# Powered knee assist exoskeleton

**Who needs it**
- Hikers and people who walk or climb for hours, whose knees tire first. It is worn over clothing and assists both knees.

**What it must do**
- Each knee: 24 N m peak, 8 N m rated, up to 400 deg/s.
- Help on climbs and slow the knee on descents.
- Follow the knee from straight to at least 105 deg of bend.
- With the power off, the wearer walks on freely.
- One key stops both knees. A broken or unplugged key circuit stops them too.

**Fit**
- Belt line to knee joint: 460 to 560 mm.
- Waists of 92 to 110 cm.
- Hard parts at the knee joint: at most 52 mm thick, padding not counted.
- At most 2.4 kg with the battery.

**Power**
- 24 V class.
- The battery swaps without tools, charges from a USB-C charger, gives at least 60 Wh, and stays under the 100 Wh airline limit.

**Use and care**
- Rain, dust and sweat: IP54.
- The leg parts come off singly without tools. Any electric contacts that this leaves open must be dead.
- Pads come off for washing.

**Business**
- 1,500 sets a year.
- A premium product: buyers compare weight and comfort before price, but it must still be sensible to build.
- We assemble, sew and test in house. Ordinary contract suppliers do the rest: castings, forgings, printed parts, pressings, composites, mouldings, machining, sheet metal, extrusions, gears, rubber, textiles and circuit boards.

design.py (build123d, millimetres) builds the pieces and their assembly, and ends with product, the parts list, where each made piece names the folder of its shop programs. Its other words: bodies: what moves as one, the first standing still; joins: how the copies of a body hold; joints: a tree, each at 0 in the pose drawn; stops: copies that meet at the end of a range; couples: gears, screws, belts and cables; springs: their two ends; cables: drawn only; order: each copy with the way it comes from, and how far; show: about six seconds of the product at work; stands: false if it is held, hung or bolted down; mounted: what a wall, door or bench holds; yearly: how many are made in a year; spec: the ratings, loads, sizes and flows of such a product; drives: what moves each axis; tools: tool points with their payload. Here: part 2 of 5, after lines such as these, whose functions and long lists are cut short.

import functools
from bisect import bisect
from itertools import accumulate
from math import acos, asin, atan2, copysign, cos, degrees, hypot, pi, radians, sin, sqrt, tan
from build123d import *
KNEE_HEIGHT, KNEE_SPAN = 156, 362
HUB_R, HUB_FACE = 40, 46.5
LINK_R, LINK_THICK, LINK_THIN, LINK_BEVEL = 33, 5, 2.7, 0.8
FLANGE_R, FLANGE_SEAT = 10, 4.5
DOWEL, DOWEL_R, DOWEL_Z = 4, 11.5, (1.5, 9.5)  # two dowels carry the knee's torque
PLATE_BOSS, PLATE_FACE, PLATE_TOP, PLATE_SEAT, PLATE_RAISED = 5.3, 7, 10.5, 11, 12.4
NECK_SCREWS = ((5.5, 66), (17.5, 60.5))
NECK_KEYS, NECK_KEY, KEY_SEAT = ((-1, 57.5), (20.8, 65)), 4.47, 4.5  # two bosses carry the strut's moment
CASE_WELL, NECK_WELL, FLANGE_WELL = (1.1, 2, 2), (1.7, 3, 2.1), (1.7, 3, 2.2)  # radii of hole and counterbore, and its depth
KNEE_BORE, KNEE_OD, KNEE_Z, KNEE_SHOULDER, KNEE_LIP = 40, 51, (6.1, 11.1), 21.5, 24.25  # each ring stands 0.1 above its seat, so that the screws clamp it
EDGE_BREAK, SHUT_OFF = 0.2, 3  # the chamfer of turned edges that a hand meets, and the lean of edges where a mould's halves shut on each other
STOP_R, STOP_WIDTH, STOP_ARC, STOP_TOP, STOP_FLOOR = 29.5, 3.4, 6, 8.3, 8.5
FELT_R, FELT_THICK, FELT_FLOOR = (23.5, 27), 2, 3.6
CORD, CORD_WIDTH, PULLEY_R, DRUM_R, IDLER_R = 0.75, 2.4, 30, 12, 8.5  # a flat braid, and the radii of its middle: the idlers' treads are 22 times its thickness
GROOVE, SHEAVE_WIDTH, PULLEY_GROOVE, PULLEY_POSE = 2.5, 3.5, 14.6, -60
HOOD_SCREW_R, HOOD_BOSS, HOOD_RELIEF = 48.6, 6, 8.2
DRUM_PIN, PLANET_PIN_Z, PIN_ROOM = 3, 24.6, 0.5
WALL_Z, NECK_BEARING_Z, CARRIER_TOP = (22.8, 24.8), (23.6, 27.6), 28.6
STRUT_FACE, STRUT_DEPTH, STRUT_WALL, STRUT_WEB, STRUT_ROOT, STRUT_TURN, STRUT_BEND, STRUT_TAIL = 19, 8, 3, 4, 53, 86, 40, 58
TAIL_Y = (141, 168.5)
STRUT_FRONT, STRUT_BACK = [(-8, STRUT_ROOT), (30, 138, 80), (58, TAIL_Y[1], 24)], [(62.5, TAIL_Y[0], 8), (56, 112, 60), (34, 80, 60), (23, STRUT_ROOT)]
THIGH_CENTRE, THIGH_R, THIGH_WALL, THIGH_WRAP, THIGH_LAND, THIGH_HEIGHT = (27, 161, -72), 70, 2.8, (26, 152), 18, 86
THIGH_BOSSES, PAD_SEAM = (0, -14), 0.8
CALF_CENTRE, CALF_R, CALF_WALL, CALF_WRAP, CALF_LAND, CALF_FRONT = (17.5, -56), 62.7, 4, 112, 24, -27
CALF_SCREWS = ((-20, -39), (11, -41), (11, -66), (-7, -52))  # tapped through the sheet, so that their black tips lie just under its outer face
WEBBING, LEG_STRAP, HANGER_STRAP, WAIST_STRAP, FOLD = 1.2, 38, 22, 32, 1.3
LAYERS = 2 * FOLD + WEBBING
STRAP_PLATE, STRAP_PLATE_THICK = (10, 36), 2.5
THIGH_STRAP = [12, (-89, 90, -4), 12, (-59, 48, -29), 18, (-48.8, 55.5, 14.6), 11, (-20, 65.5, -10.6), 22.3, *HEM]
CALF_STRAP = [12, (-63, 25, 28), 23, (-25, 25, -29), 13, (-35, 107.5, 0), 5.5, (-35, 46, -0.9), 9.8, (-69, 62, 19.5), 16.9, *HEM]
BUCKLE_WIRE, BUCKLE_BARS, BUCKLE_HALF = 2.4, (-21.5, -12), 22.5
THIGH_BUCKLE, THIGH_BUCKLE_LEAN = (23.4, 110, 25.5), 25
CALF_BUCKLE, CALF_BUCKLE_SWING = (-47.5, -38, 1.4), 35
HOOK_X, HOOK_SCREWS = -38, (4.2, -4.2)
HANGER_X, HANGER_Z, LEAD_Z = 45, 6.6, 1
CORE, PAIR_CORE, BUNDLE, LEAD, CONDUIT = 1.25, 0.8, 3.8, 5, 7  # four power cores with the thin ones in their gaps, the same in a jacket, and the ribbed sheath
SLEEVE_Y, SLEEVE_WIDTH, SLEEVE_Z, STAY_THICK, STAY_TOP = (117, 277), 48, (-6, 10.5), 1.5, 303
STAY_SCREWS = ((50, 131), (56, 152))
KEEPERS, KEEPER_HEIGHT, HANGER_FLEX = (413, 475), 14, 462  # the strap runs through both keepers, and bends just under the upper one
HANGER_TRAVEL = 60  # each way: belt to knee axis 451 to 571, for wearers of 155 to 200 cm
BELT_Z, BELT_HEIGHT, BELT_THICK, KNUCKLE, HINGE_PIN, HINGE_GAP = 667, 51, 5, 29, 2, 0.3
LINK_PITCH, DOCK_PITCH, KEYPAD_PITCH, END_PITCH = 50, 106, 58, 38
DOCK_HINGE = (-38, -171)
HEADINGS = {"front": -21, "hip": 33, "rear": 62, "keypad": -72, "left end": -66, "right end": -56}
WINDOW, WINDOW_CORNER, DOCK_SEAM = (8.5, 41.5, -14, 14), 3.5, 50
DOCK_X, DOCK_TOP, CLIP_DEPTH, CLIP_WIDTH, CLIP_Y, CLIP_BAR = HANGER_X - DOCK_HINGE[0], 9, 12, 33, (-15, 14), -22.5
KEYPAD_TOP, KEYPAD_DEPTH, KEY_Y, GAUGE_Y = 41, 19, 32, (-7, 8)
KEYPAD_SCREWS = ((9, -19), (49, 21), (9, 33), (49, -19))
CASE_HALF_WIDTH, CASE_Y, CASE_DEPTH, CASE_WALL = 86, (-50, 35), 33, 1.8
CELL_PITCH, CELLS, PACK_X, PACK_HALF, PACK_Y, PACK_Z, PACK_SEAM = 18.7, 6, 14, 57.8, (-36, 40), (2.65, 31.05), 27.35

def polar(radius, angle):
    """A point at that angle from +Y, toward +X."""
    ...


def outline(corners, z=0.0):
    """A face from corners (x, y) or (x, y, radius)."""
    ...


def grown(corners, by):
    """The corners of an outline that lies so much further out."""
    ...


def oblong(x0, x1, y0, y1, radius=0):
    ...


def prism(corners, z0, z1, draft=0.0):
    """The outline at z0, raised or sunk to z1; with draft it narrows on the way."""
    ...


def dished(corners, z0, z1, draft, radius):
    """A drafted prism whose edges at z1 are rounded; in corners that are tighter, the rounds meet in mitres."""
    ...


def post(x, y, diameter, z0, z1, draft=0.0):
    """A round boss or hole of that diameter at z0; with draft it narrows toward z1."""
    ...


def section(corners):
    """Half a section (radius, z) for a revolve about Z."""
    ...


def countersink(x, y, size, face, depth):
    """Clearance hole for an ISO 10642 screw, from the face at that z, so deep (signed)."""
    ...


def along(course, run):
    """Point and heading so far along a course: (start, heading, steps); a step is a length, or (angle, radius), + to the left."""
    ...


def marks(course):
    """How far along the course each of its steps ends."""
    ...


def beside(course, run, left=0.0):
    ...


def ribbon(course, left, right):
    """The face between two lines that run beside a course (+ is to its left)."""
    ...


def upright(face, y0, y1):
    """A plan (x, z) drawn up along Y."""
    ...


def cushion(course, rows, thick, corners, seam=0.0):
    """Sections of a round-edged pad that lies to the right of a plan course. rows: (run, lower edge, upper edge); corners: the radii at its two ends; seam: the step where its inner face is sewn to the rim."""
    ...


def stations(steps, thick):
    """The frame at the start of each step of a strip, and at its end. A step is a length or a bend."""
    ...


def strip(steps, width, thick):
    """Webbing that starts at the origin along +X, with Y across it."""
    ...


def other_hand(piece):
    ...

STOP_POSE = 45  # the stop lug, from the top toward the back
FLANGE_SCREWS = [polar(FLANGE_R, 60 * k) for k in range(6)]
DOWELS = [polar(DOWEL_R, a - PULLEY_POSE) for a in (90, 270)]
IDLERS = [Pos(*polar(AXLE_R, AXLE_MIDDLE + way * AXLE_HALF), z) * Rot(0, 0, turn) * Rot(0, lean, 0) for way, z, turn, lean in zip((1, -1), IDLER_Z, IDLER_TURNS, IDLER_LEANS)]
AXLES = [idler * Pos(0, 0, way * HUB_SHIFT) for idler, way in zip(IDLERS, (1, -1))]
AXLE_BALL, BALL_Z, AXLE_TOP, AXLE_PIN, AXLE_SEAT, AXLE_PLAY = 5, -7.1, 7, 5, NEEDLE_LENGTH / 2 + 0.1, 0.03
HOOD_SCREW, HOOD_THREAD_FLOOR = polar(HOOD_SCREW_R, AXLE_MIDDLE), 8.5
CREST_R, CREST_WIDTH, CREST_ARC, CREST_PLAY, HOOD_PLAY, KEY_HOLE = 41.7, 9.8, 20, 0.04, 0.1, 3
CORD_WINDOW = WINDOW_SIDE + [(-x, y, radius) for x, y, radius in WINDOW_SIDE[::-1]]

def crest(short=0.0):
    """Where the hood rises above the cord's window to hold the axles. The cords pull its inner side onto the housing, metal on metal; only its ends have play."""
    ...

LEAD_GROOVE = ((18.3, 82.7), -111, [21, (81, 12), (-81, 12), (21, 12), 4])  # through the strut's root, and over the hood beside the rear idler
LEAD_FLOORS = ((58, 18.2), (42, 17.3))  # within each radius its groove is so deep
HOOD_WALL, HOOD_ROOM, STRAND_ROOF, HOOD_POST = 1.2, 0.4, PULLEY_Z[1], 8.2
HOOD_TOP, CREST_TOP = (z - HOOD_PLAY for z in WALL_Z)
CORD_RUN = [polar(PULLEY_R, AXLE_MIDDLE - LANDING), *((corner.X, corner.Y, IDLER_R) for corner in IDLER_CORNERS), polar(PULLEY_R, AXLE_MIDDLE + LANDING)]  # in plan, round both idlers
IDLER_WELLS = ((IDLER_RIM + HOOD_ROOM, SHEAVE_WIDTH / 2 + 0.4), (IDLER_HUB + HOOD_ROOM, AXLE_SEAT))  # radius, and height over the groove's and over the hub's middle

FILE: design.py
CORD_LANE = grown(CORD_RUN, IDLER_WELLS[0][0] - IDLER_R)


def hood_outline():
    with BuildSketch(Plane.XY.offset(PLATE_TOP), mode=Mode.PRIVATE) as shape:
        add(outline(grown(CORD_LANE, HOOD_WALL)))
        Circle(HUB_R - HOOD_PLAY)
        with Locations(HOOD_SCREW):
            Circle(HOOD_POST / 2)
        Circle(CREST_R - CREST_WIDTH / 2, mode=Mode.SUBTRACT)
        add(outline(grown(CORD_WINDOW, -HOOD_PLAY)), mode=Mode.INTERSECT)
    return shape.sketch


def cord_lane():
    with BuildSketch(Plane.XY.offset(PLATE_TOP), mode=Mode.PRIVATE) as lane:
        add(outline(CORD_LANE))
        with Locations(HOOD_SCREW):
            Circle(HOOD_BOSS / 2 + HOOD_PLAY)
    return lane.sketch


def hood_groove(radius):
    with BuildSketch(mode=Mode.PRIVATE) as groove:
        add(ribbon(LEAD_GROOVE, BUNDLE / 2 + 0.2, -BUNDLE / 2 - 0.2))
        Circle(radius, mode=Mode.INTERSECT)
        fillet(groove.vertices().filter_by(lambda corner: hypot(corner.X, corner.Y) > radius - 0.01), 1.5)
    return groove.sketch


@functools.cache
def make_left_idler_hood():  # plugs the cord's window and holds the idlers' axles; it is screwed to the plate, and sealant only shuts its seams and pots the lead's cores in their groove
    with BuildPart() as hood:
        extrude(hood_outline(), CREST_TOP - PLATE_TOP, dir=(0, 0, 1))
        with BuildSketch(Plane.XY.offset(HOOD_TOP)):
            Circle(2 * HUB_R)
            add(Pos(0, 0, -WALL_Z[0]) * crest(CREST_PLAY), mode=Mode.SUBTRACT)
        extrude(amount=CREST_TOP - HOOD_TOP, mode=Mode.SUBTRACT)
        extrude(cord_lane(), STRAND_ROOF - PLATE_TOP, dir=(0, 0, 1), mode=Mode.SUBTRACT)
        for idler, axle in zip(IDLERS, AXLES):
            for frame, (radius, top) in zip((idler, axle), IDLER_WELLS):
                add(frame * post(0, 0, 2 * radius, top, -15), mode=Mode.SUBTRACT)
            add(axle * post(0, 0, AXLE_PIN, 0, 15), mode=Mode.SUBTRACT)
        for radius, floor in LEAD_FLOORS:
            extrude(Pos(0, 0, floor) * hood_groove(radius), WALL_Z[1] - floor, dir=(0, 0, 1), mode=Mode.SUBTRACT)
        add([countersink(*HOOD_SCREW, 3, HOOD_TOP, -7), post(*HOOD_SCREW, HOOD_RELIEF, HOOD_TOP, CREST_TOP)], mode=Mode.SUBTRACT)
    return hood.part


def make_right_idler_hood():
    return other_hand(make_left_idler_hood())


COWL_EDGE = [(-25, 26), (-29.8, 30.7), (-11.8, 54.6, 5), (-5, 55.5, 6), (33, 84, 2), (37.5, 78, 3), (32.5, 22)]
COWL_WALL, COWL_SLIT = 1.5, [(25, 40, 1), (30, 36, 1), (32.5, 64, 0.6)]
COWL_MARK = [(-5, 50.5, 0.6), (17.5, 48.5, 0.6), (31, 79, 0.6)]


def cowl_crown(lift):
    """All that lies under the cowl's sweep from the hub down to the strut."""
    top = STRUT_FACE + COWL_WALL + lift
    sweep = [(30 + lift, 0), (30 + lift, top + 12.5), (HUB_R + 1.5 + lift, top + 12.5), (HUB_R + 6.8 + lift, top + 6.3, 7), (68, top, 40), (110, top), (110, 0)]
    return Solid.revolve(section(sweep), 360, Axis.Z)


def cowl_clearances():
    """Where the hub and the strut pass; the mould shuts here, so both openings widen toward the rim."""
    return [post(0, 0, 2 * HUB_R, 34, PLATE_TOP - 1, -SHUT_OFF), prism([(-9.2, 52.7), (23.5, 52.7), (35.3, 80.1), (45, 93), (8.1, 89.8)], STRUT_FACE, PLATE_TOP - 1, -SHUT_OFF)]


@functools.cache
def make_left_cowl():
    with BuildPart() as cowl:
        add(prism(COWL_EDGE, PLATE_TOP, 36, 1))
        add(cowl_crown(0), mode=Mode.INTERSECT)
        add((prism(COWL_MARK, STRUT_FACE + 1, 30) - prism(grown(COWL_MARK, -3.4), STRUT_FACE, 31)) & (cowl_crown(1.2) - cowl_crown(-0.5)))
        add(prism(grown(COWL_EDGE, -COWL_WALL), PLATE_TOP - 1, 35, 1) & cowl_crown(-COWL_WALL), mode=Mode.SUBTRACT)
        add(cowl_clearances(), mode=Mode.SUBTRACT)
        add(prism(COWL_SLIT, 15, 30), mode=Mode.SUBTRACT)
    return cowl.part


def make_right_cowl():
    return other_hand(make_left_cowl())


# ---------------------------------------------------------------- strut, cuffs and straps

TAIL_OUT = THIGH_R + STRUT_DEPTH - STRUT_BEND
BEND_X = THIGH_CENTRE[0] + (TAIL_OUT + (THIGH_CENTRE[2] - STRUT_FACE + STRUT_BEND) * cos(radians(STRUT_TURN))) / sin(radians(STRUT_TURN))
STRUT_COURSE = ((-20, STRUT_FACE), 0, [BEND_X + 20, (-STRUT_TURN, STRUT_BEND), STRUT_TAIL])
THIGH_FRAME = Pos(*THIGH_CENTRE) * Rot(0, STRUT_TURN, 0)
MOUNT_FRAME = Pos(*THIGH_BUCKLE) * Rot(0, 0, -THIGH_BUCKLE_LEAN)
MOUNT_SCREWS = ((7, 7.5), (7, -7.5))
STAY_Z, STRUT_INSIDE, CHANNEL_FLOOR, STRUT_HOLE_DEPTH = HANGER_Z - WEBBING / 2, STRUT_FACE - STRUT_DEPTH, STRUT_FACE - STRUT_WEB, 6.5
STRUT_CHANNEL = [(20, 70, 4), (10.5, 74, 4), (12.5, 91, 40), (22.5, 113, 40), (38, 136, 5), (54, 120, 6), (52, 111, 15), (35, 88, 40)]  # its walls thicken toward both ends, where the twist bends them
BEND_CENTRE, BEND_HOLLOW, HOLLOW_ROUND, HOLLOW_WALL = (BEND_X, STRUT_FACE - STRUT_BEND), (14, 62), 12, 4.5  # the hollow's ends, in degrees round the bend
ROOT_GROOVE, KEY_DEPTH = ((6, STRUT_INSIDE + LEAD + 0.2), (21, STRUT_FACE - 1.2), (26, STRUT_FACE)), PLATE_RAISED - PLATE_SEAT + 0.2  # from each place on the lead's way, its groove is so deep
TAIL_POCKET = oblong(-46, 4.8, TAIL_Y[0] - THIGH_CENTRE[1] + STRUT_WALL, TAIL_Y[1] - THIGH_CENTRE[1] - STRUT_WALL, 3.5)


def strut_edge(end):
    """The strut's outline as seen from outside, drawn on as far as end."""
    return [*STRUT_FRONT, (end, TAIL_Y[1]), (end, TAIL_Y[0]), *STRUT_BACK]


def root_groove(run):
    """The lead's groove in the strut's root, from a round end at that place."""
    half = LEAD / 2 + 0.2
    with BuildSketch(Plane.XY.offset(STRUT_INSIDE), mode=Mode.PRIVATE) as groove:
        add(ribbon(LEAD_GROOVE, half, -half))
        with Locations(Pos(*beside(LEAD_GROOVE, run)) * Rot(0, 0, along(LEAD_GROOVE, run)[2])):
            Rectangle(60, 40, align=(Align.MAX, Align.CENTER), mode=Mode.SUBTRACT)
            Circle(half)
    return groove.sketch


def bend_hollow():
    """In plan, as x and z: the hollow inside the strut's bend."""
    with BuildSketch(mode=Mode.PRIVATE) as hollow:
        SlotArc(Edge.make_three_point_arc(*(Vector(BEND_CENTRE) + polar(STRUT_BEND - STRUT_WEB - HOLLOW_ROUND, a) for a in (BEND_HOLLOW[0], sum(BEND_HOLLOW) / 2, BEND_HOLLOW[1]))), 2 * HOLLOW_ROUND)
    return hollow.sketch


@functools.cache
def make_left_thigh_strut():  # a hard aluminium extrusion bears the 13 N m that twist it with 160 MPa
    with BuildPart() as strut:
        add(upright(ribbon(STRUT_COURSE, 0, -STRUT_DEPTH), STRUT_ROOT, TAIL_Y[1]))
        add(prism(strut_edge(BEND_X + 2 * STRUT_BEND), STRUT_FACE, -100), mode=Mode.INTERSECT)
        add(prism(STRUT_CHANNEL, STRUT_INSIDE, CHANNEL_FLOOR), mode=Mode.SUBTRACT)
        add(upright(bend_hollow().face(), TAIL_Y[0] + HOLLOW_WALL, TAIL_Y[1] - HOLLOW_WALL), mode=Mode.SUBTRACT)
        for run, top in ROOT_GROOVE:
            extrude(root_groove(run), top - STRUT_INSIDE, dir=(0, 0, 1), mode=Mode.SUBTRACT)
        add([post(x, y, KEY_SEAT, STRUT_INSIDE, STRUT_INSIDE + KEY_DEPTH) for x, y in NECK_KEYS], mode=Mode.SUBTRACT)
        add(THIGH_FRAME * prism(TAIL_POCKET, THIGH_R - 1, THIGH_R + STRUT_DEPTH - STRUT_WALL), mode=Mode.SUBTRACT)
        add([THIGH_FRAME * post(x, 0, 3.4, THIGH_R + 4, THIGH_R + 10) for x in THIGH_BOSSES], mode=Mode.SUBTRACT)
        add([countersink(*tuple((MOUNT_FRAME * Pos(*spot)).position)[:2], 3, CHANNEL_FLOOR, STRUT_WEB + 1) for spot in MOUNT_SCREWS], mode=Mode.SUBTRACT)
        add([post(x, y, 3, STRUT_INSIDE, STRUT_INSIDE + STRUT_HOLE_DEPTH) for x, y in STAY_SCREWS + NECK_SCREWS], mode=Mode.SUBTRACT)
    return strut.part


def make_right_thigh_strut():
    return other_hand(make_left_thigh_strut())


def round_course(radius, start, end, before=0, after=0):
    """A plan course round a limb, from one angle to another (from +Z toward +X), with straight lands at its ends."""
    x, z = polar(radius, start)
    return (x - before * cos(radians(start)), z + before * sin(radians(start))), -start, [*([before] if before else []), (start - end, radius), *([after] if after else [])]


THIGH_COURSE = round_course(THIGH_R, THIGH_WRAP[0] - STRUT_TURN, THIGH_WRAP[1] - STRUT_TURN, after=THIGH_LAND)
RIVET_PITCH, RIVET_HOLE, HEM_THICK = 20, 3.1, STRAP_PLATE_THICK + 2 * WEBBING


def on_course(course, run, height):
    """A frame on a course's wall: X along it, Z outward."""
    x, z, heading = along(course, run)
    return Pos(x, height, z) * Rot(0, -heading, 0)


THIGH_RIVETS = [on_course(THIGH_COURSE, marks(THIGH_COURSE)[-1] - 10, way * RIVET_PITCH / 2) for way in (1, -1)]
THIGH_SEAT = THIGH_R + STRUT_DEPTH - STRUT_WALL
THIGH_WINDOWS = [oblong(x0, x1, way * y, way * 34, 5) for x0, x1, y in ((-50, -24, 10), (24, 55, 17)) for way in (1, -1)]  # behind the pad, clear of the strut's tail and the strap's pull


def thigh_shell_blank():
    """The shell as it leaves the mould; Z points out of its middle."""
    ends = [beside(THIGH_COURSE, run)[0] for run in (0, marks(THIGH_COURSE)[-1])]
    half = THIGH_HEIGHT / 2
    edge = [(ends[0] - 2, -half + 18), (ends[0] + 8, -half, 14), (ends[1] - 7, -half, 12), (ends[1] + 1, -half + 16), (ends[1] + 1, half - 16), (ends[1] - 7, half, 12), (ends[0] + 8, half, 14), (ends[0] - 2, half - 18)]
    with BuildPart(mode=Mode.PRIVATE) as shell:
        add(upright(ribbon(THIGH_COURSE, 0, -THIGH_WALL), -half - 5, half + 5))
        add(prism(edge, THIGH_R + 1, 0, 0.6), mode=Mode.INTERSECT)
        add([prism(corners, THIGH_R, 0, -0.6) for corners in THIGH_WINDOWS], mode=Mode.SUBTRACT)
        for x in THIGH_BOSSES:  # bosses with inserts for the strut's tail
            add(post(x, 0, 8.4, THIGH_R - 2.5, THIGH_SEAT, 1))
            add(post(x, 0, 4, THIGH_SEAT, THIGH_SEAT - 6), mode=Mode.SUBTRACT)
    return shell.part


def make_thigh_shell():
    with BuildPart() as shell:
        add(thigh_shell_blank())
        add([place * post(0, 0, RIVET_HOLE, 1, -4) for place in THIGH_RIVETS], mode=Mode.SUBTRACT)
    return shell.part


THIGH_PAD = round_course(THIGH_R - THIGH_WALL, 13 - STRUT_TURN, 177 - STRUT_TURN)
THIGH_SEAM, SEAM_SECTION = (53, 9.5), [(-1.6, 56.5, 0), (1.6, 56.5, 0), (0, 60, 0.7)]  # half the panel's angle and height; the groove


def make_thigh_pad():
    length = marks(THIGH_PAD)[-1]
    with BuildPart() as pad:
        add(Solid.make_loft(cushion(THIGH_PAD, [(0, -52, 52), (length, -52, 52)], 10, (24, 24), PAD_SEAM)))
        for way in (1, -1):  # a pressed seam round its middle panel
            add(Solid.revolve(Rot(0, -THIGH_SEAM[0], 0) * (Plane.YZ * outline([(way * THIGH_SEAM[1] + y, z, r) for y, z, r in SEAM_SECTION])), 2 * THIGH_SEAM[0], Axis.Y), mode=Mode.SUBTRACT)
            add(Rot(0, way * THIGH_SEAM[0], 0) * upright(outline(SEAM_SECTION), -THIGH_SEAM[1] - 0.5, THIGH_SEAM[1] + 0.5), mode=Mode.SUBTRACT)
    return pad.part


CALF_FRAME = Pos(CALF_CENTRE[0], 0, CALF_CENTRE[1])
CALF_COURSE = round_course(CALF_R - CALF_WALL / 2, 0, CALF_WRAP, CALF_CENTRE[0] - CALF_FRONT, CALF_LAND)  # in the middle of the sheet
CALF_LENGTH = marks(CALF_COURSE)[-1]
CALF_EDGE = [(0, -23, 1), (27, -23), (27, -33), (46, -33, 30), (85, -46, 40), (129, -66, 60), (CALF_LENGTH, -74, 12), (CALF_LENGTH, -147, 18), (134, -149, 50), (91, -128, 60), (50, -86, 80), (0, -49, 2)]  # run along the shell, height, radius
CALF_RIVET_SPOTS = [(CALF_LENGTH - 12, -97 + way * RIVET_PITCH / 2) for way in (1, -1)]
CALF_RIVETS = [on_course(CALF_COURSE, *spot) * Pos(0, 0, CALF_WALL / 2) for spot in CALF_RIVET_SPOTS]
CALF_WINDOWS = [[(104, -64, 5), (104, -94, 5), (130, -99, 5), (130, -75, 5)], [(104, -101, 5), (104, -125, 5), (130, -138, 5), (130, -106, 5)],  # behind the calf, where little moment is left
                [(136, -76, 5), (136, -100, 5), (165, -100, 5), (165, -79.5, 5)], [(136, -106, 5), (136, -140, 5), (180, -140, 11), (180, -120, 5), (162, -106, 8)]]


def calf_flat():
    """The shell's outline before it is rolled; it lies round the calf link's disc."""
    with BuildSketch(mode=Mode.PRIVATE) as flat:
        add(outline(CALF_EDGE))
        with Locations((-CALF_FRONT, 0)):
            Circle(LINK_R + 0.3, mode=Mode.SUBTRACT)
    return flat.sketch


def rolled_window(corners):
    """A window of the flat shell as it lies after rolling: its corners follow the roll, and its sides stand square to the sheet."""
    frame = on_course(CALF_COURSE, sum(c[0] for c in corners) / len(corners), 0)

    def seen(point, z):
        wall = Plane(frame.inverse() * on_course(CALF_COURSE, point.X, point.Y))
        return wall.origin + wall.z_dir * ((z - wall.origin.Z) / wall.z_dir.Z)

    rim = lambda z: Wire([Edge.make_spline([seen(edge @ (k / 6), z) for k in range(7)], parameters=list(range(7))) for edge in outline(corners).outer_wire().order_edges()])
    return frame * Solid.make_loft([rim(-2 * CALF_WALL), rim(CALF_WALL)], ruled=True)


@functools.cache
def make_left_calf_shell():
    flat, ends, half = calf_flat(), marks(CALF_COURSE), CALF_WALL / 2
    runs = [ends[1] + (ends[2] - ends[1]) * k / 20 for k in range(21)]
    heights = [flat.face().intersect(Edge.make_line((run, 0), (run, -200))).edges()[0].bounding_box() for run in runs]
    sections = [on_course(CALF_COURSE, run, 0) * (Plane.YZ * outline(oblong(height.min.Y, height.max.Y, -CALF_WALL, CALF_WALL))) for run, height in zip(runs, heights)]
    with BuildPart() as shell:
        loft(sections)
        add(upright(ribbon(CALF_COURSE, half, -half), -160, 0), mode=Mode.INTERSECT)
        for start, end in (ends[:2], ends[2:]):  # the two flat lands
            add(on_course(CALF_COURSE, start, 0) * Pos(-start, 0, -half) * Solid.extrude((flat & outline(oblong(start, end, -160, 0))).face(), (0, 0, CALF_WALL)))
        add([rolled_window(corners) for corners in CALF_WINDOWS], mode=Mode.SUBTRACT)
        add([on_course(CALF_COURSE, *spot) * post(0, 0, RIVET_HOLE, -CALF_WALL, CALF_WALL) for spot in CALF_RIVET_SPOTS], mode=Mode.SUBTRACT)
        add([CALF_FRAME.inverse() * post(x, y, 3, LINK_THIN, LINK_THIN + CALF_WALL) for x, y in CALF_SCREWS], mode=Mode.SUBTRACT)
    return shell.part


def make_right_calf_shell():
    return other_hand(make_left_calf_shell())


CLASP_THICK = 1.2
KNEE_PILOT, DOWEL_SLOT, DOWEL_FLOOR = KNEE_BORE + 0.2, (DOWEL + 0.6, DOWEL + 0.02), DOWEL_Z[0] - PIN_ROOM  # the pilot only leads the pulley in, and the dowels place it
LUG_TOP = LINK_THIN + CLASP_THICK + 0.4
LINK_TONGUE = [(-30, -5), (-31, -22, 4), (-43, -24, 3), (-43, -51, 3), (-27, -48, 10), (17.5, -80, 3), (17.5, -32.5, 2), (41, -32.5, 2), (32.5, -12, 25), (32.5, 0)]
LINK_STEP = [(-45, -17.8), (0, -17.8), (0, -32.5), (21, -32.5), (21, -90), (-45, -90)]
FELT_GROOVE, CLASP_MAGNET = (FELT_R[0] - 0.1, FELT_R[1] + 0.1), (5, 2)
CLASP_MAGNETS = [(HOOK_X + 5.7, CALF_BUCKLE[1] + y) for y in (5, -5)]  # they hold the clasp on its hook while the strap is slack


def dowel_slot():
    """The second dowel stands in a slot that points at the first, so that their distance is free."""
    with BuildSketch(Plane.XY.offset(FLANGE_SEAT), mode=Mode.PRIVATE) as slot:
        with Locations(DOWELS[1]):
            SlotOverall(*DOWEL_SLOT, rotation=PULLEY_POSE)
    return slot.sketch

@functools.cache
def make_left_calf_link():
    with BuildPart() as link:
        with BuildSketch():
            Circle(LINK_R)
            add(outline(LINK_TONGUE))
        extrude(amount=LINK_THICK)
        chamfer(link.edges().group_by(Axis.Z)[0], LINK_BEVEL)
        with BuildSketch(Plane.XY.offset(LINK_THIN)):  # the calf shell's bed
            add(outline(LINK_STEP))
            Circle(LINK_R, mode=Mode.SUBTRACT)
        extrude(amount=LINK_THICK, mode=Mode.SUBTRACT)
        revolve(section(oblong(*FELT_GROOVE, FELT_FLOOR, LINK_THICK)), Axis.Z, mode=Mode.SUBTRACT)
        add([post(x, y, CLASP_MAGNET[0] + 0.05, LINK_THIN, LINK_THIN - CLASP_MAGNET[1]) for x, y in CLASP_MAGNETS], mode=Mode.SUBTRACT)
        add([countersink(x, y, 3, 0, LINK_THIN) for x, y in CALF_SCREWS], mode=Mode.SUBTRACT)
        extrude(outline(oblong(HOOK_X - 3, HOOK_X + 3, CALF_BUCKLE[1] - 7.5, CALF_BUCKLE[1] + 7.5, 1.5), LINK_THIN), LUG_TOP - LINK_THIN)
        revolve(section([(0, LINK_THICK), (KNEE_SHOULDER, LINK_THICK), (KNEE_SHOULDER, KNEE_Z[0]), (0, KNEE_Z[0])]), Axis.Z)
        add(post(0, 0, KNEE_PILOT, FLANGE_SEAT, KNEE_Z[0]), mode=Mode.SUBTRACT)
        add(post(*DOWELS[0], DOWEL, FLANGE_SEAT, DOWEL_FLOOR), mode=Mode.SUBTRACT)
        extrude(dowel_slot(), FLANGE_SEAT - DOWEL_FLOOR, dir=(0, 0, -1), mode=Mode.SUBTRACT)
        with BuildSketch(Plane.XY.offset(LINK_THICK)):  # the stop lug
            SlotArc(Edge.make_three_point_arc(*(polar(STOP_R, STOP_POSE + a * STOP_ARC) for a in (-1, 0, 1))), STOP_WIDTH)
        extrude(amount=STOP_TOP - LINK_THICK)
        for spot in FLANGE_SCREWS:
            with Locations(Pos(*spot) * Rot(180, 0, 0)):
                CounterBoreHole(*FLANGE_WELL, 6)
        with Locations(Plane.XY.offset(LINK_THICK)):
            with Locations(*((HOOK_X, CALF_BUCKLE[1] + y) for y in HOOK_SCREWS)):
                Hole(1)
    return link.part


def make_right_calf_link():
    return other_hand(make_left_calf_link())


CALF_PAD = ((-70, -33), 62, [12, (-62, 42), 45.3, (-168, 57.5)])
CALF_PAD_ROWS = [(0, -58, -11), (45, -62, -13), (85, -83, -20), (125, -115, -31), (165, -144, -52), (200, -155.1, -64), (235, -154.1, -69), (271, -147, -73)]


CALF_PAD_THICK, CALF_SEAM, CALF_SEAM_WIDTH = 9, [(119, -49.5), (119, -88), (166, -120), (166, -81)], 2  # run along the pad, height; the strap hides the seam's lower half


def calf_seam():
    """A pressed seam round the calf pad's middle panel, cut square to the pad's inner face."""
    middle = sum(run for run, _ in CALF_SEAM) / len(CALF_SEAM)
    frame = on_course(CALF_PAD, middle, 0)
    corners = [((frame.inverse() * on_course(CALF_PAD, run, y) * Pos(0, 0, -CALF_PAD_THICK)).position.X, y, 1.5) for run, y in CALF_SEAM]
    band = frame * (prism(grown(corners, CALF_SEAM_WIDTH / 2), 0, -30) - prism(grown(corners, -CALF_SEAM_WIDTH / 2), 0, -30))
    return band & upright(ribbon(CALF_PAD, 1.2 - CALF_PAD_THICK, -CALF_PAD_THICK - 1), -160, 0)


@functools.cache
def make_left_calf_pad():
    with BuildPart() as pad:
        add(Solid.make_loft(cushion(CALF_PAD, CALF_PAD_ROWS, CALF_PAD_THICK, (17, 26), PAD_SEAM)))
        add(calf_seam(), mode=Mode.SUBTRACT)
    return pad.part


def make_right_calf_pad():
    return other_hand(make_left_calf_pad())


TAB_LAP = 8
BUCKLE_START = Pos(BUCKLE_BARS[1], 0, -1.5 * LAYERS) * Rot(0, 0, 180)  # where a strap leaves the buckle's middle bar
CLASP_FRAME = Pos(*CALF_BUCKLE)
CALF_BUCKLE_FRAME = CLASP_FRAME * Rot(0, -CALF_BUCKLE_SWING, 0)


def doubled(steps):
    """A leg strap from its free end: back along its own first bend, round the buckle's bar, then round the limb."""
    angle, radius, skew = steps[1]
    return [TAB_LAP + 19 * abs(tan(radians(skew))) * 0.3, (-angle, radius + LAYERS, -skew), steps[0], (180, FOLD, 0), *steps]


def strap_place(steps, buckle):
    return buckle * BUCKLE_START * stations(doubled(steps), WEBBING)[4].inverse()


THIGH_STRAP_FRAME, CALF_STRAP_FRAME = strap_place(THIGH_STRAP, MOUNT_FRAME), strap_place(CALF_STRAP, CALF_BUCKLE_FRAME)
THIGH_STRAP_HOLES = [THIGH_STRAP_FRAME.inverse() * THIGH_FRAME * place for place in THIGH_RIVETS]
CALF_STRAP_HOLES = [CALF_STRAP_FRAME.inverse() * CALF_FRAME * place for place in CALF_RIVETS]


def leg_strap(steps, holes):
    with BuildPart() as strap:
        add(strip(doubled(steps), LEG_STRAP, WEBBING))
        add([place * post(0, 0, RIVET_HOLE, -1, HEM_THICK + 1) for place in holes], mode=Mode.SUBTRACT)
    return strap.part


@functools.cache
def make_left_thigh_strap():
    return leg_strap(THIGH_STRAP, THIGH_STRAP_HOLES)


def make_right_thigh_strap():
    return other_hand(make_left_thigh_strap())


@functools.cache
def make_left_calf_strap():
    return leg_strap(CALF_STRAP, CALF_STRAP_HOLES)


def make_right_calf_strap():
    return other_hand(make_left_calf_strap())


STRAP_PLATE_HOLES = [(0, way * RIVET_PITCH / 2) for way in (1, -1)]


def make_strap_plate():
    with BuildPart() as plate:
        with BuildSketch():
            RectangleRounded(*STRAP_PLATE, 2)
            with Locations(*STRAP_PLATE_HOLES):
                Circle(RIVET_HOLE / 2, mode=Mode.SUBTRACT)
        extrude(amount=STRAP_PLATE_THICK)
    return plate.part


TAB_THICK, HANGER_TAB_THICK = 2.5, 3
STRAP_TAB = [(TAB_LAP - 1, -19), (TAB_LAP - 1, 19), (-16, 19, 15), (-16, -19, 15)]
HANGER_TAB = [(-HANGER_STRAP / 2, 6), (-HANGER_STRAP / 2, -15, 6), (HANGER_STRAP / 2, -15, 6), (HANGER_STRAP / 2, 6)]


def make_strap_tab():  # hook-and-loop tip, sewn under the strap's free end
    with BuildPart() as tab:
        extrude(outline(STRAP_TAB), TAB_THICK)
    return tab.part


SHIN_BEND, SHIN_LAND, SHIN_THICK, SHIN_HEIGHT = CALF_STRAP[5], 8, 5, 52
SHIN_FRAME = CALF_STRAP_FRAME * stations(doubled(CALF_STRAP), WEBBING)[9]


def make_shin_pad():
    course = ((-SHIN_LAND, -WEBBING / 2), 0, [SHIN_LAND, (SHIN_BEND[0], SHIN_BEND[1])])
    length = marks(course)[-1]
    with BuildPart() as pad:
        add(Solid.make_loft(cushion(course, [(0, -SHIN_HEIGHT / 2, SHIN_HEIGHT / 2), (length, -SHIN_HEIGHT / 2, SHIN_HEIGHT / 2)], SHIN_THICK, (14, 14))))
    return pad.part


LOOP_WIDTH, LOOP_THICK = 9, 1
SHIN_LOOP = [2, (-90, 1, 0), LEG_STRAP - 1, (-90, 1, 0), 2]


def make_shin_loop():  # holds the pad on the strap
    with BuildPart() as loop:
        add(strip(SHIN_LOOP, LOOP_WIDTH, LOOP_THICK))
    return loop.part


MOUNT_EDGE = [(-3.5, -19.5, 1), (17, -19.5, 13), (17, 19.5, 13), (-3.5, 19.5, 1)]
MOUNT_FOOT, MOUNT_TOP = STRUT_FACE - THIGH_BUCKLE[2], 3


def mount_slot():
    return prism(oblong(-1.45, 1.45, -25, 25), MOUNT_FOOT, 1.3, 1)


def make_buckle_mount():  # a cap over the buckle's rear bar
    with BuildPart() as mount:
        add(prism(MOUNT_EDGE, MOUNT_FOOT, MOUNT_TOP, 3))
        add(prism(grown(MOUNT_EDGE, -1.7), MOUNT_FOOT, MOUNT_TOP - 1.7, 3), mode=Mode.SUBTRACT)
        for x, y in MOUNT_SCREWS:
            add(post(x, y, 7.6, MOUNT_TOP - 1, MOUNT_FOOT, 1))
            add(post(x, y, 4, MOUNT_FOOT, MOUNT_FOOT + 6.5), mode=Mode.SUBTRACT)
        add(mount_slot(), mode=Mode.SUBTRACT)
    return mount.part


CLASP_CURL = LINK_THIN - CALF_BUCKLE[2]
CLASP_REACH, CLASP_HALF, CLASP_WRAP, CLASP_WINDOW = 17, 17, 250, oblong(3.5, HOOK_X + 3.05 - CALF_BUCKLE[0], -8.5, 8.5, 0.8)
CLASP_EDGE = [(-6, -CLASP_HALF), (3, -CLASP_HALF), (CLASP_REACH, -11, 2), (CLASP_REACH, 11, 2), (3, CLASP_HALF), (-6, CLASP_HALF)]


def make_calf_clasp():  # magnetic stainless steel, curled round the buckle's rear bar; its window goes over the calf link's hook, and the strap draws it 1.5 under the hook's lip
    rise = LINK_THIN + CLASP_THICK / 2 - CALF_BUCKLE[2]
    with BuildPart() as clasp:
        add(upright(ribbon(((CLASP_REACH, rise), 180, [CLASP_REACH, (CLASP_WRAP, CLASP_CURL + CLASP_THICK / 2)]), CLASP_THICK / 2, -CLASP_THICK / 2), -CLASP_HALF, CLASP_HALF))
        add(prism(CLASP_EDGE, -6, 6), mode=Mode.INTERSECT)
        add(prism(CLASP_WINDOW, 0, 6), mode=Mode.SUBTRACT)
    return clasp.part


HOOK_PLATE, HOOK_THICK = oblong(-3.2, 4.5, -7.6, 7.6, 1.5), 1.5


def make_clasp_hook():
    with BuildPart() as hook:
        extrude(outline(HOOK_PLATE), HOOK_THICK)
        add([countersink(0, y, 2, HOOK_THICK, -2) for y in HOOK_SCREWS], mode=Mode.SUBTRACT)
    return hook.part


SLEEVE_THICK, SLEEVE_HOLE = 1, 7
SLEEVE_R = (SLEEVE_Z[1] - SLEEVE_Z[0]) / 2 - SLEEVE_THICK
SLEEVE_FLAT = SLEEVE_WIDTH - 2 * (SLEEVE_R + SLEEVE_THICK)
SLEEVE_STEPS = [2, (-180, SLEEVE_R, 0), SLEEVE_FLAT, (-180, SLEEVE_R, 0), SLEEVE_FLAT - 2.1]
SLEEVE_FRAME = Pos(HANGER_X - SLEEVE_FLAT / 2 + 2, sum(SLEEVE_Y) / 2, SLEEVE_Z[0] + SLEEVE_THICK / 2) * Rot(0, 180, 0)
SLEEVE_NOTCH = (32, 43, SLEEVE_Y[0] + 18)


@functools.cache
def make_left_sleeve():
    with BuildPart() as sleeve:
        add(SLEEVE_FRAME * strip(SLEEVE_STEPS, SLEEVE_Y[1] - SLEEVE_Y[0], SLEEVE_THICK))
        add([post(x, y, SLEEVE_HOLE, SLEEVE_Z[0] - 1, SLEEVE_Z[1] + 1) for x, y in STAY_SCREWS], mode=Mode.SUBTRACT)
        add(prism(oblong(*SLEEVE_NOTCH[:2], SLEEVE_Y[0] - 1, SLEEVE_NOTCH[2]), 5, 12), mode=Mode.SUBTRACT)  # for the lead
    return sleeve.part


def make_right_sleeve():
    return other_hand(make_left_sleeve())


STAY_HOLE = 3.2
STAY_HALF = SLEEVE_FLAT / 2 + sqrt(SLEEVE_R ** 2 - (STAY_Z - sum(SLEEVE_Z) / 2) ** 2)
STAY_EDGE = [(HANGER_X - STAY_HALF, 160, 3), (45, 150, 6), (45, 124, 3), (HANGER_X + STAY_HALF, 124, 3), (HANGER_X + STAY_HALF, SLEEVE_Y[1]), (HANGER_X + 11.5, STAY_TOP), (HANGER_X - 11.5, STAY_TOP), (HANGER_X - STAY_HALF, SLEEVE_Y[1])]


def make_sleeve_stay():  # the right leg takes it turned over
    with BuildPart() as stay:
        with BuildSketch():
            add(outline(STAY_EDGE))
            with Locations(*STAY_SCREWS):
                Circle(STAY_HOLE / 2, mode=Mode.SUBTRACT)
        extrude(amount=STAY_THICK)
    return stay.part


HANGER_TOP, HANGER_FOOT, HANGER_FOLD = BELT_Z + CLIP_BAR - KNEE_HEIGHT, 240, 1.6
HANGER_STEPS = [HANGER_TOP - HANGER_FOOT, (180, HANGER_FOLD, 0), HANGER_TRAVEL + 30]
HANGER_FRAME = Pos(HANGER_X, HANGER_FOOT, HANGER_Z) * Rot(0, 0, 90)


def make_hanger_strap():
    with BuildPart() as strap:
        add(strip(HANGER_STEPS, HANGER_STRAP, WEBBING))
    return strap.part


def make_hanger_tab():  # hook-and-loop tip that sets the hanger's length
    with BuildPart() as tab:
        extrude(outline(HANGER_TAB), HANGER_TAB_THICK)
    return tab.part


KEEPER_Z = (LEAD_Z - CONDUIT / 2, HANGER_Z + 2 * HANGER_FOLD + 1.5 * WEBBING)
KEEPER_SIDE = KEEPER_Z[1] - KEEPER_Z[0] - 1 - 8
KEEPER_STEPS = [HANGER_STRAP / 2 - 7.55, (90, 8, 0), KEEPER_SIDE, (90, 1, 0), HANGER_STRAP - 1, (90, 1, 0), KEEPER_SIDE, (90, 8, 0), HANGER_STRAP / 2 - 7.55]


def make_keeper():  # an elastic loop round strap and lead, sewn only to itself
    with BuildPart() as keeper:
        add(strip(KEEPER_STEPS, KEEPER_HEIGHT, LOOP_THICK))
    return keeper.part


# ---------------------------------------------------------------- belt

HALF, BELT_HALF = BELT_THICK / 2, BELT_HEIGHT / 2
PIN_LENGTH, KNURL_GRIP, TRAY_FLOOR, GROMMET, KEYPAD_HOLE = 20, 0.08, -0.5, 8, (KEYPAD_PITCH - 18.5, 21)  # the keypad's plug, 7 x 3, passes the grommet's hole
THIN_LEAD, LEAD_Y, THIN_LEAD_Y, GROOVE_FLOOR, GROOVE_PLAY, NIB = 2.6, 17.8, 22.7, 0.3, 0.1, 0.2
GROOVES = [(way * y, size) for y, size in ((LEAD_Y, LEAD), (THIN_LEAD_Y, THIN_LEAD)) for way in (1, -1)]


def hinge_plate(pitch, low=-BELT_HALF, high=BELT_HALF, ends=("lugs", "knuckle")):
    """A belt link's plate, with two lugs or one knuckle at each end."""
    with BuildPart(mode=Mode.PRIVATE) as plate:
        with BuildSketch(Plane.XZ.offset(-low)):
            with Locations((pitch / 2, 0)):
                SlotCenterToCenter(pitch, BELT_THICK)
        extrude(amount=low - high)
        for x, way, kind in ((0, 1, ends[0]), (pitch, -1, ends[1])):
            reach, gap = x + way * (HALF + HINGE_GAP), KNUCKLE / 2 + 0.2
            spans = {"lugs": [(-gap, gap), (BELT_HALF, high + 1), (low - 1, -BELT_HALF)], "knuckle": [(KNUCKLE / 2, high + 1), (low - 1, -KNUCKLE / 2)], "": []}[kind]
            for span in spans:
                add(prism(oblong(x - way * 4, reach, *span), -4, 4), mode=Mode.SUBTRACT)
            for bore in hinge_bores(x, kind):
                add(bore, mode=Mode.SUBTRACT)
    return plate.part


def hinge_bores(x, kind, beyond=0):
    """The holes for the two pins of a hinge: tight in the lugs, free in the knuckle."""
    size, depth = {"lugs": (HINGE_PIN - KNURL_GRIP, BELT_HALF - KNUCKLE / 2), "knuckle": (HINGE_PIN + 0.2, PIN_LENGTH + 1), "": (0, 0)}[kind]
    return [Pos(x, way * BELT_HALF) * Rot(way * 90, 0, 0) * post(0, 0, size, -beyond, depth) for way in (1, -1) if size]


def bevels(pitch):
    """The chamfers along a link's upper and lower edges, from its lugs onward."""
    return [Solid.extrude(Plane.YZ.offset(1.5) * outline([(way * (BELT_HALF - 3), HALF), (way * (BELT_HALF + 3), HALF), (way * (BELT_HALF + 3), HALF - 2)]), (pitch, 0, 0)) for way in (1, -1)]


def window():
    (x0, x1, y0, y1), cut = WINDOW, WINDOW_CORNER
    corners = [(x, y, 1) for x, y in ((x0 + cut, y0), (x1 - cut, y0), (x1, y0 + cut), (x1, y1 - cut), (x1 - cut, y1), (x0 + cut, y1), (x0, y1 - cut), (x0, y0 + cut))]
    return [prism(corners, -4, 4), Solid.make_loft([outline(corners, 0.3).outer_wire(), outline(grown(corners, 2.4), HALF + 0.1).outer_wire()], ruled=True)]


def hollows(pitch):
    """Round-bottomed grooves that core out the back of a link's upper and lower bars; the two harnesses slide in the upper ones."""
    cross = lambda y, half: outline([(y - half, -HALF - 1), (y + half, -HALF - 1), (y + half, GROOVE_FLOOR, half - 0.2), (y - half, GROOVE_FLOOR, half - 0.2)])
    return [Solid.extrude(Plane.YZ.offset(5) * cross(y, size / 2 + GROOVE_PLAY), (pitch - 10, 0, 0)) for y, size in GROOVES]


def nibs(x):
    """A harness snaps past a pair of these into its groove, and then slides behind them."""
    found = []
    for y, size in GROOVES:
        middle, tip = GROOVE_FLOOR - size / 2, GROOVE_FLOOR - 0.8 * size
        for way in (1, -1):
            corners = [(y + way * (size / 2 + GROOVE_PLAY + out), z) for out, z in ((0, middle), (-NIB, tip), (0, tip - 0.5), (0.8, tip - 0.5), (0.8, middle))]
            found.append(Solid.extrude(Plane.YZ.offset(x - 3) * outline(corners), (6, 0, 0)))
    return found


def make_belt_link():
    with BuildPart() as link:
        add(hinge_plate(LINK_PITCH))
        for cut in bevels(LINK_PITCH) + window() + hollows(LINK_PITCH):
            add(cut, mode=Mode.SUBTRACT)
        add(nibs(LINK_PITCH / 2))
    return link.part


DOCK_BLOCK = oblong(45, DOCK_X + CLIP_WIDTH / 2, -16, 14.5, 2)
DOCK_HOLLOW, DOCK_ROUND = [(x, y, 1.6) for x, y, _ in grown(DOCK_BLOCK, -1.7)], 1
SOCKET = (5, 7, 5)  # half its width and height, and its depth
SOCKET_Y, CATCH_Y, CATCH_HALF, CATCH_PROUD = -1.5, 10.2, 6, 2.8
CLIP_POCKET, POCKET_DEPTH, POCKET_MOUTH = oblong(-13.6, 13.6, CLIP_Y[0] + 2.1, CLIP_Y[1] - 1.4, 1), CLIP_DEPTH - 2.4, 1.3
DOCK_KEY = [(0, 13.3, -12.8, 12.5), (6, 13.2, -12.7, 12.4), (8.5, 12.1, -12.65, 11), (9.3, 11.7, -12, 10.4)]  # height, outer face, lower and upper end: with the pocket's mouth, their tips catch a clip that is 2 off
DETENT_X, DETENT_FACE, DETENT_ROOM = (4.3, 9.7), CLIP_Y[0] - 0.2, 0.3
DETENT = [(DETENT_FACE + y, DOCK_TOP + z) for y, z in ((-0.2, HALF - DOCK_TOP), (0, 8.95), (0.7, 9.65), (0.7, 9.8), (0, 11.1), (-1.1, CLIP_DEPTH), (-1.7, CLIP_DEPTH), (-2.3, HALF - DOCK_TOP))]


def lead_channel():
    """Where the harness comes down to the socket in a wide bend."""
    return prism([(DOCK_X + 2, 11), (DOCK_X + 12, 11), (DOCK_PITCH - 6, LEAD_Y), (DOCK_X + 9, LEAD_Y)], -HALF, 0.9, 1)


def dock_seam():
    """A line across the dock link's two bars, where a plain link would end."""
    cross = lambda y, z: Wire.make_polygon([(DOCK_SEAM - 0.7, y, z + 0.3), (DOCK_SEAM, y, z - 0.4), (DOCK_SEAM + 0.7, y, z + 0.3)])
    return [Solid.make_loft([cross(way * y, z) for y, z in ((17, HALF), (BELT_HALF - 3, HALF), (BELT_HALF + 3, HALF - 2))], ruled=True) for way in (1, -1)]


def round_detents(room, y0, y1, z0, z1, draft):
    """A block at each of the dock's two detents, so much wider than they are; y is measured from their face."""
    return [prism(oblong(DOCK_X + way * (DETENT_X[0] - room), DOCK_X + way * (DETENT_X[1] + room), DETENT_FACE + y0, DETENT_FACE + y1), z0, z1, draft) for way in (1, -1)]


def detent_slots():
    """The dock's lower wall is cut away round them."""
    return round_detents(DETENT_ROOM, -2, 1.8, HALF, DOCK_TOP + 1, -SHUT_OFF)


@functools.cache
def make_left_dock_link():
    tip = DOCK_TOP + CLIP_DEPTH
    with BuildPart() as link:
        add(hinge_plate(DOCK_PITCH))
        for cut in bevels(DOCK_PITCH) + window() + hollows(DOCK_PITCH) + dock_seam():
            add(cut, mode=Mode.SUBTRACT)
        add(nibs(LINK_PITCH / 2) + nibs(DOCK_X - CLIP_WIDTH / 2))
        add(prism(DOCK_BLOCK, HALF - 0.1, DOCK_TOP, 8))
        fillet(link.edges(Select.NEW), DOCK_ROUND)  # a sharp foot would crack
        add(dished(DOCK_HOLLOW, -HALF, DOCK_TOP - 2, 3, DOCK_ROUND), mode=Mode.SUBTRACT)
        add(lead_channel(), mode=Mode.SUBTRACT)
        add(detent_slots(), mode=Mode.SUBTRACT)
        for way in (1, -1):  # two keys carry the clip
            add(Solid.make_loft([outline(oblong(DOCK_X + way * (10.5 + z / 50), DOCK_X + way * x, y0, y1, 0.4), DOCK_TOP + z).outer_wire() for z, x, y0, y1 in DOCK_KEY], ruled=True))
        add([Solid.extrude(Plane.YZ * outline(DETENT), (DOCK_PITCH, 0, 0)) & block for block in round_detents(0, -4, 3, HALF, tip + 1, SHUT_OFF)])  # two detents hold its lower edge down with 25 N
        add(round_detents(DETENT_ROOM, -0.2, 1.8, HALF, -HALF, -0.7) + round_detents(DETENT_ROOM, -1.5, 0, GROOVE_FLOOR, -HALF, -0.7), mode=Mode.SUBTRACT)  # the core rises here to their barbs
        add(prism(oblong(DOCK_X - SOCKET[0] - 0.05, DOCK_X + SOCKET[0] + 0.05, SOCKET_Y - SOCKET[1] - 0.05, SOCKET_Y + SOCKET[1] + 0.05), 0, DOCK_TOP + 1), mode=Mode.SUBTRACT)
        barb = [(CATCH_Y + 1.4, DOCK_TOP - 2), (CATCH_Y + 0.95, tip + CATCH_PROUD), (CATCH_Y + 0.2, tip + CATCH_PROUD), (CATCH_Y - 0.75, tip + CATCH_PROUD - 1.3), (CATCH_Y - 0.8, tip - 1.1), (CATCH_Y, tip - 1.1), (CATCH_Y + 0.15, DOCK_TOP - 2)]
        add(prism(oblong(DOCK_X - CATCH_HALF - 1, DOCK_X + CATCH_HALF + 1, CATCH_Y - 2.5, CATCH_Y + 0.7), 0, DOCK_TOP + 1), mode=Mode.SUBTRACT)
        add(Solid.extrude(Plane.YZ.offset(DOCK_X - CATCH_HALF) * outline(barb), (2 * CATCH_HALF, 0, 0)))  # the catch; a fingertip lifts the ledge that stands out of the clip
    return link.part


def make_right_dock_link():
    return other_hand(make_left_dock_link())


CLIP_BAR_Z = KNEE_SPAN / 2 + HANGER_Z + WEBBING / 2 + HANGER_FOLD + DOCK_HINGE[1] - DOCK_TOP
CLIP_SLOT, CLIP_NOTCH, CLIP_BAR_THICK = oblong(-13, 13, -30, CLIP_Y[0]), oblong(-LEAD / 2 - 0.4, LEAD / 2 + 0.4, CLIP_Y[0] - 1, CLIP_Y[0] + 3), 2 * HANGER_FOLD - 0.1


def clip_reach():
    """The tips of the clip's arms and its bar end in one leaning face, on which the mould shuts."""
    return prism(oblong(-CLIP_WIDTH, CLIP_WIDTH, CLIP_BAR - 3.2, CLIP_WIDTH), 0, CLIP_DEPTH, SHUT_OFF)


def make_hanger_clip():  # Z = 0 lies on the dock
    edge = [(-CLIP_WIDTH / 2, -26, 5), (CLIP_WIDTH / 2, -26, 5), (CLIP_WIDTH / 2, CLIP_Y[1] + 0.5, 3), (-CLIP_WIDTH / 2, CLIP_Y[1] + 0.5, 3)]
    with BuildPart() as clip:
        add(prism(edge, 0, CLIP_DEPTH, 1.5))
        chamfer(clip.faces().sort_by(Axis.Z)[-1].edges(), 1)
        add([dished(CLIP_POCKET, 0, POCKET_DEPTH, 1, (CLIP_DEPTH - POCKET_DEPTH) / 2), prism(grown(CLIP_POCKET, POCKET_MOUTH), 0, 2, 35)], mode=Mode.SUBTRACT)
        add([prism(CLIP_SLOT, -0.1, CLIP_BAR_Z, 0.6), prism(grown(CLIP_SLOT, -0.1), CLIP_BAR_Z, CLIP_DEPTH)], mode=Mode.SUBTRACT)
        add(Pos(0, CLIP_BAR, CLIP_BAR_Z) * Rot(0, 90, 0) * post(0, 0, CLIP_BAR_THICK, -14, 14))
        add(prism(oblong(CLIP_SLOT[0][0], CLIP_SLOT[1][0], CLIP_BAR - 3, CLIP_BAR), CLIP_BAR_Z - CLIP_BAR_THICK / 2, CLIP_BAR_Z + CLIP_BAR_THICK / 2))
        add(clip_reach(), mode=Mode.INTERSECT)
        add(prism(oblong(-CATCH_HALF - 0.5, CATCH_HALF + 0.5, CATCH_Y - 0.05, CATCH_Y + 2.2), 5, CLIP_DEPTH), mode=Mode.SUBTRACT)
        add(prism(oblong(-CATCH_HALF - 0.5, CATCH_HALF + 0.5, CATCH_Y - 1.1, CATCH_Y + 1), CLIP_DEPTH - 1.15, CLIP_DEPTH), mode=Mode.SUBTRACT)
        add(prism(CLIP_NOTCH, 0, LEAD + 0.4, 1), mode=Mode.SUBTRACT)  # for the lead
        rebate = [(DETENT_FACE + y, z) for y, z in ((0, 8.9), (1, 9.9), (1, CLIP_DEPTH), (0, CLIP_DEPTH))]  # for the dock's detents
        add([Solid.extrude(Plane.YZ.offset(way * (DETENT_X[0] - 0.5)) * outline(rebate), (way * (DETENT_X[1] - DETENT_X[0] + 1), 0, 0)) for way in (1, -1)], mode=Mode.SUBTRACT)
    return clip.part


END_SLOTS, SLOT_HALF, END_BAR = ((-HALF - 1, 5), (13, 17)), 16.5, 4.8


def make_belt_end():  # the waist strap goes round its front bar
    with BuildPart() as end:
        add(hinge_plate(END_PITCH, ends=("", "knuckle")))
        add(prism([(-HALF - 0.01, -BELT_HALF - 0.01, 8), (END_PITCH + 5, -BELT_HALF - 0.01), (END_PITCH + 5, BELT_HALF + 0.01), (-HALF - 0.01, BELT_HALF + 0.01, 8)], -4, 4), mode=Mode.INTERSECT)
        for x0, x1 in END_SLOTS:
            add(prism(oblong(x0, x1, -SLOT_HALF, SLOT_HALF), -4, 4), mode=Mode.SUBTRACT)
        add(Rot(90, 0, 0) * post(0, 0, END_BAR, -SLOT_HALF, SLOT_HALF))
        add(prism(oblong(21.5, END_PITCH - 5, -23, 23, 1), -HALF, 0.3), mode=Mode.SUBTRACT)
    return end.part


KEYPAD_EDGE = oblong(HALF + HINGE_GAP - 1.3, KEYPAD_PITCH - HALF - HINGE_GAP + 1.3, -BELT_HALF - 1, KEYPAD_TOP, 2.5)
KEYPAD_BOARD_Z, KEYPAD_WALL, KEYPAD_LIP, KEYPAD_SEAL, KEYPAD_REBATE, KEYPAD_WELL = 4.5, 2.8, 1.3, 1, 0.7, 4.6  # the lip sets the gasket's squeeze at 30%
KEYPAD_TRAY, KEYPAD_SIDE = oblong(5.5, KEYPAD_PITCH - 5.5, -BELT_HALF + 2, KEYPAD_TOP - 3, 2), KEYPAD_EDGE[1][0] - KEYPAD_WALL
KEY_BUTTON, KEY_Z, GAUGE_Z = oblong(-4.6, 2.2, -2.8, 2.8, 0.8), 7.4, (4.6, 9)


def make_keypad_back():
    with BuildPart() as back:
        add(hinge_plate(KEYPAD_PITCH, -BELT_HALF - 1, KEYPAD_TOP))
        add(prism(KEYPAD_TRAY, HALF, TRAY_FLOOR), mode=Mode.SUBTRACT)
        for x, y in KEYPAD_SCREWS:  # the board is clamped on these
            add(post(x, y, 7.5, -0.6, KEYPAD_BOARD_Z, 2))
            add(post(x, y, KEYPAD_WELL, -HALF, 2.2, 1), mode=Mode.SUBTRACT)
            add(post(x, y, 2.4, 0, 6), mode=Mode.SUBTRACT)
        add(post(*KEYPAD_HOLE, GROMMET, -HALF, TRAY_FLOOR), mode=Mode.SUBTRACT)  # for the harness
    return back.part


def keypad_windows():
    """For the stop key and the gauge's pane; the rim runs unbroken under them."""
    side = Pos(KEYPAD_SIDE - 0.5, 0) * Rot(0, 90, 0)
    return [side * Pos(-KEY_Z, KEY_Y) * prism(grown(KEY_BUTTON, 0.2), 0, 20, -0.6), side * prism(oblong(-GAUGE_Z[1], -GAUGE_Z[0], *GAUGE_Y), 0, 20, -0.6)]


def make_keypad_gasket():
    with BuildPart() as gasket:
        with BuildSketch():
            add(outline(grown(KEYPAD_EDGE, -KEYPAD_LIP)))
            add(outline(grown(KEYPAD_EDGE, -KEYPAD_WALL)), mode=Mode.SUBTRACT)
        extrude(amount=KEYPAD_SEAL)
    return gasket.part


def make_keypad_case():
    low, high = [(6.5, -12, 2), (48, -12, 0.8), (6.5, 33, 0.8)], [(51.5, 36, 2), (10, 36, 0.8), (51.5, -9, 0.8)]
    with BuildPart() as case:
        add(prism(KEYPAD_EDGE, HALF, KEYPAD_DEPTH, 1.5))
        chamfer(case.faces().sort_by(Axis.Z)[-1].edges(), 1.2)
        add(prism(grown(KEYPAD_EDGE, -KEYPAD_WALL), HALF, KEYPAD_DEPTH - 3.2, 0.6), mode=Mode.SUBTRACT)
        add(prism(grown(KEYPAD_EDGE, -KEYPAD_LIP), HALF, HALF + KEYPAD_REBATE), mode=Mode.SUBTRACT)
        for panel in (low, high):  # two sunk panels leave the slanting rib
            add(Solid.make_loft([outline(grown(panel, -1.6), KEYPAD_DEPTH - 1.6).outer_wire(), outline(grown(panel, 0.1), KEYPAD_DEPTH + 0.1).outer_wire()], ruled=True), mode=Mode.SUBTRACT)
        for x, y in KEYPAD_SCREWS:
            add(post(x, y, 5, KEYPAD_DEPTH - 3, KEYPAD_BOARD_Z + 1, 1))
            add(post(x, y, 1.8, KEYPAD_BOARD_Z + 1, KEYPAD_DEPTH - 3.2, 0.5), mode=Mode.SUBTRACT)
        add(keypad_windows(), mode=Mode.SUBTRACT)
    return case.part


KEY_FRAME = Pos(KEYPAD_SIDE - 0.05, KEY_Y, KEY_Z) * Rot(0, 90, 0)


def make_stop_key():  # Z points out of the case's side; the button hangs in a thin web, and its frame is bonded all round
    with BuildPart() as key:
        add(prism(KEY_BUTTON, 0, 5.5, 2))
        fillet(key.faces().sort_by(Axis.Z)[-1].edges(), 0.5)
        add(prism(oblong(-7.6, 4.1, -5.4, 5.4, 0.8), -1.1, 0))  # frame, web and the pip that meets the switch
        add(prism(grown(KEY_BUTTON, 1), -1.1, -0.5), mode=Mode.SUBTRACT)
        add(post(1, 0, 2, -0.5, -1.65, 5))
    return key.part


GAUGE, GAUGE_THICK = oblong(0, GAUGE_Z[1] - GAUGE_Z[0], *GAUGE_Y), 1.5


def make_gauge_window():
    with BuildPart() as pane:
        extrude(outline(GAUGE), GAUGE_THICK)
    return pane.part


def stepped(hinge, heading, pitch):
    return hinge[0] + pitch * cos(radians(heading)), hinge[1] + pitch * sin(radians(heading))


def link_place(hinge, heading):
    return Pos(*hinge, BELT_Z) * Rot(0, 0, heading) * Rot(90, 0, 0)


FRONT_HINGE = stepped(DOCK_HINGE, HEADINGS["front"], -LINK_PITCH)
KEYPAD_HINGE = stepped(FRONT_HINGE, HEADINGS["keypad"], -KEYPAD_PITCH)
HIP_HINGE = stepped(DOCK_HINGE, 0, DOCK_PITCH)
REAR_HINGE = stepped(HIP_HINGE, HEADINGS["hip"], LINK_PITCH)
CASE_HINGE = stepped(REAR_HINGE, HEADINGS["rear"], LINK_PITCH)
CASE_HALF = -CASE_HINGE[1]
CASE_FRAME = link_place((CASE_HINGE[0], 0), 90)  # X runs to the wearer's right
CASE_EDGE = [(-CASE_HALF_WIDTH, CASE_Y[0], 14), (CASE_HALF_WIDTH, CASE_Y[0], 14), (CASE_HALF_WIDTH, CASE_Y[1], 4), (-CASE_HALF_WIDTH, CASE_Y[1], 4)]
MAIN_Z, BAY_WINDOW, HARNESS_Y, HARNESS_HOLES = 5, (-28, 20), 26.8, {"keypad": -69.5, "left": -62, "right": -53}
HARNESS_X, HARNESS_WINDOW, SEAL_GRIP, SEAL_PRESS, SEAL_LIP = -60, (25, 11, 2), 0.2, 0.5, 1  # the harnesses' Micro-Fit plugs, 13 x 10.5, pass this window
VENT, VENT_HOLE, VENT_PATCH = (-65, -9), 3, (10, 0.3)  # under the barometer, the sealed case breathes through a membrane
PACK_LIFT, DRAIN, PACK_FEET, BATTERY_SEAL, SEAL_SQUEEZE = 4, 4, 35, 1.5, 0.5  # the battery stands on its socket's head and on two feet, clear of the bay's floor
BAY_HALF, GASKET_THICK, CASE_RIM, SCREW_SEAL_Z = PACK_HALF + 0.7, 2, HALF + 1.2, HALF + 0.7  # the soft gasket follows plate and case where they bow between the screws
CATCH_SPAN, CATCH_HEIGHT, POTTING_HALF = (22, 28), 1.5, 10.15
TONGUE_HALF, LIP_REACH, LIP_RISE = 10.5, 12, 10
THUMB_X, THUMB_HALF, THUMB_Y, GRIP_RIDGES = 34, 15, 8, (12, 17, 22, 27)

BAY = oblong(PACK_X - BAY_HALF, PACK_X + BAY_HALF, PACK_Y[0] - 0.25, CASE_Y[1] + 5)
DRY_ROOM = [*CASE_EDGE[:3], (BAY[1][0], CASE_Y[1]), BAY[1], BAY[0], (BAY[0][0], CASE_Y[1]), CASE_EDGE[3]]  # the case less the battery's bay


def harness_window(more=0.0):
    width, height, radius = HARNESS_WINDOW
    return grown(oblong(-width / 2, width / 2, -height / 2, height / 2, radius), more)


def make_harness_seal():  # two of these close round the finished harnesses, and are squeezed into the back plate's window; Z = 0 is that wall's middle
    wall = (TRAY_FLOOR + HALF) / 2
    with BuildPart() as half:
        add(prism(harness_window(SEAL_LIP), -wall - 1.2, wall + 1.2))
        add(prism(harness_window(SEAL_LIP + 1), -wall, wall) - prism(harness_window(SEAL_PRESS), -wall, wall), mode=Mode.SUBTRACT)
        add([post(x - HARNESS_X, 0, (THIN_LEAD if plug == "keypad" else LEAD) - SEAL_GRIP, -wall - 2, wall + 2) for plug, x in HARNESS_HOLES.items()], mode=Mode.SUBTRACT)
        split(bisect_by=Plane.XZ, keep=Keep.BOTTOM)
    return half.part
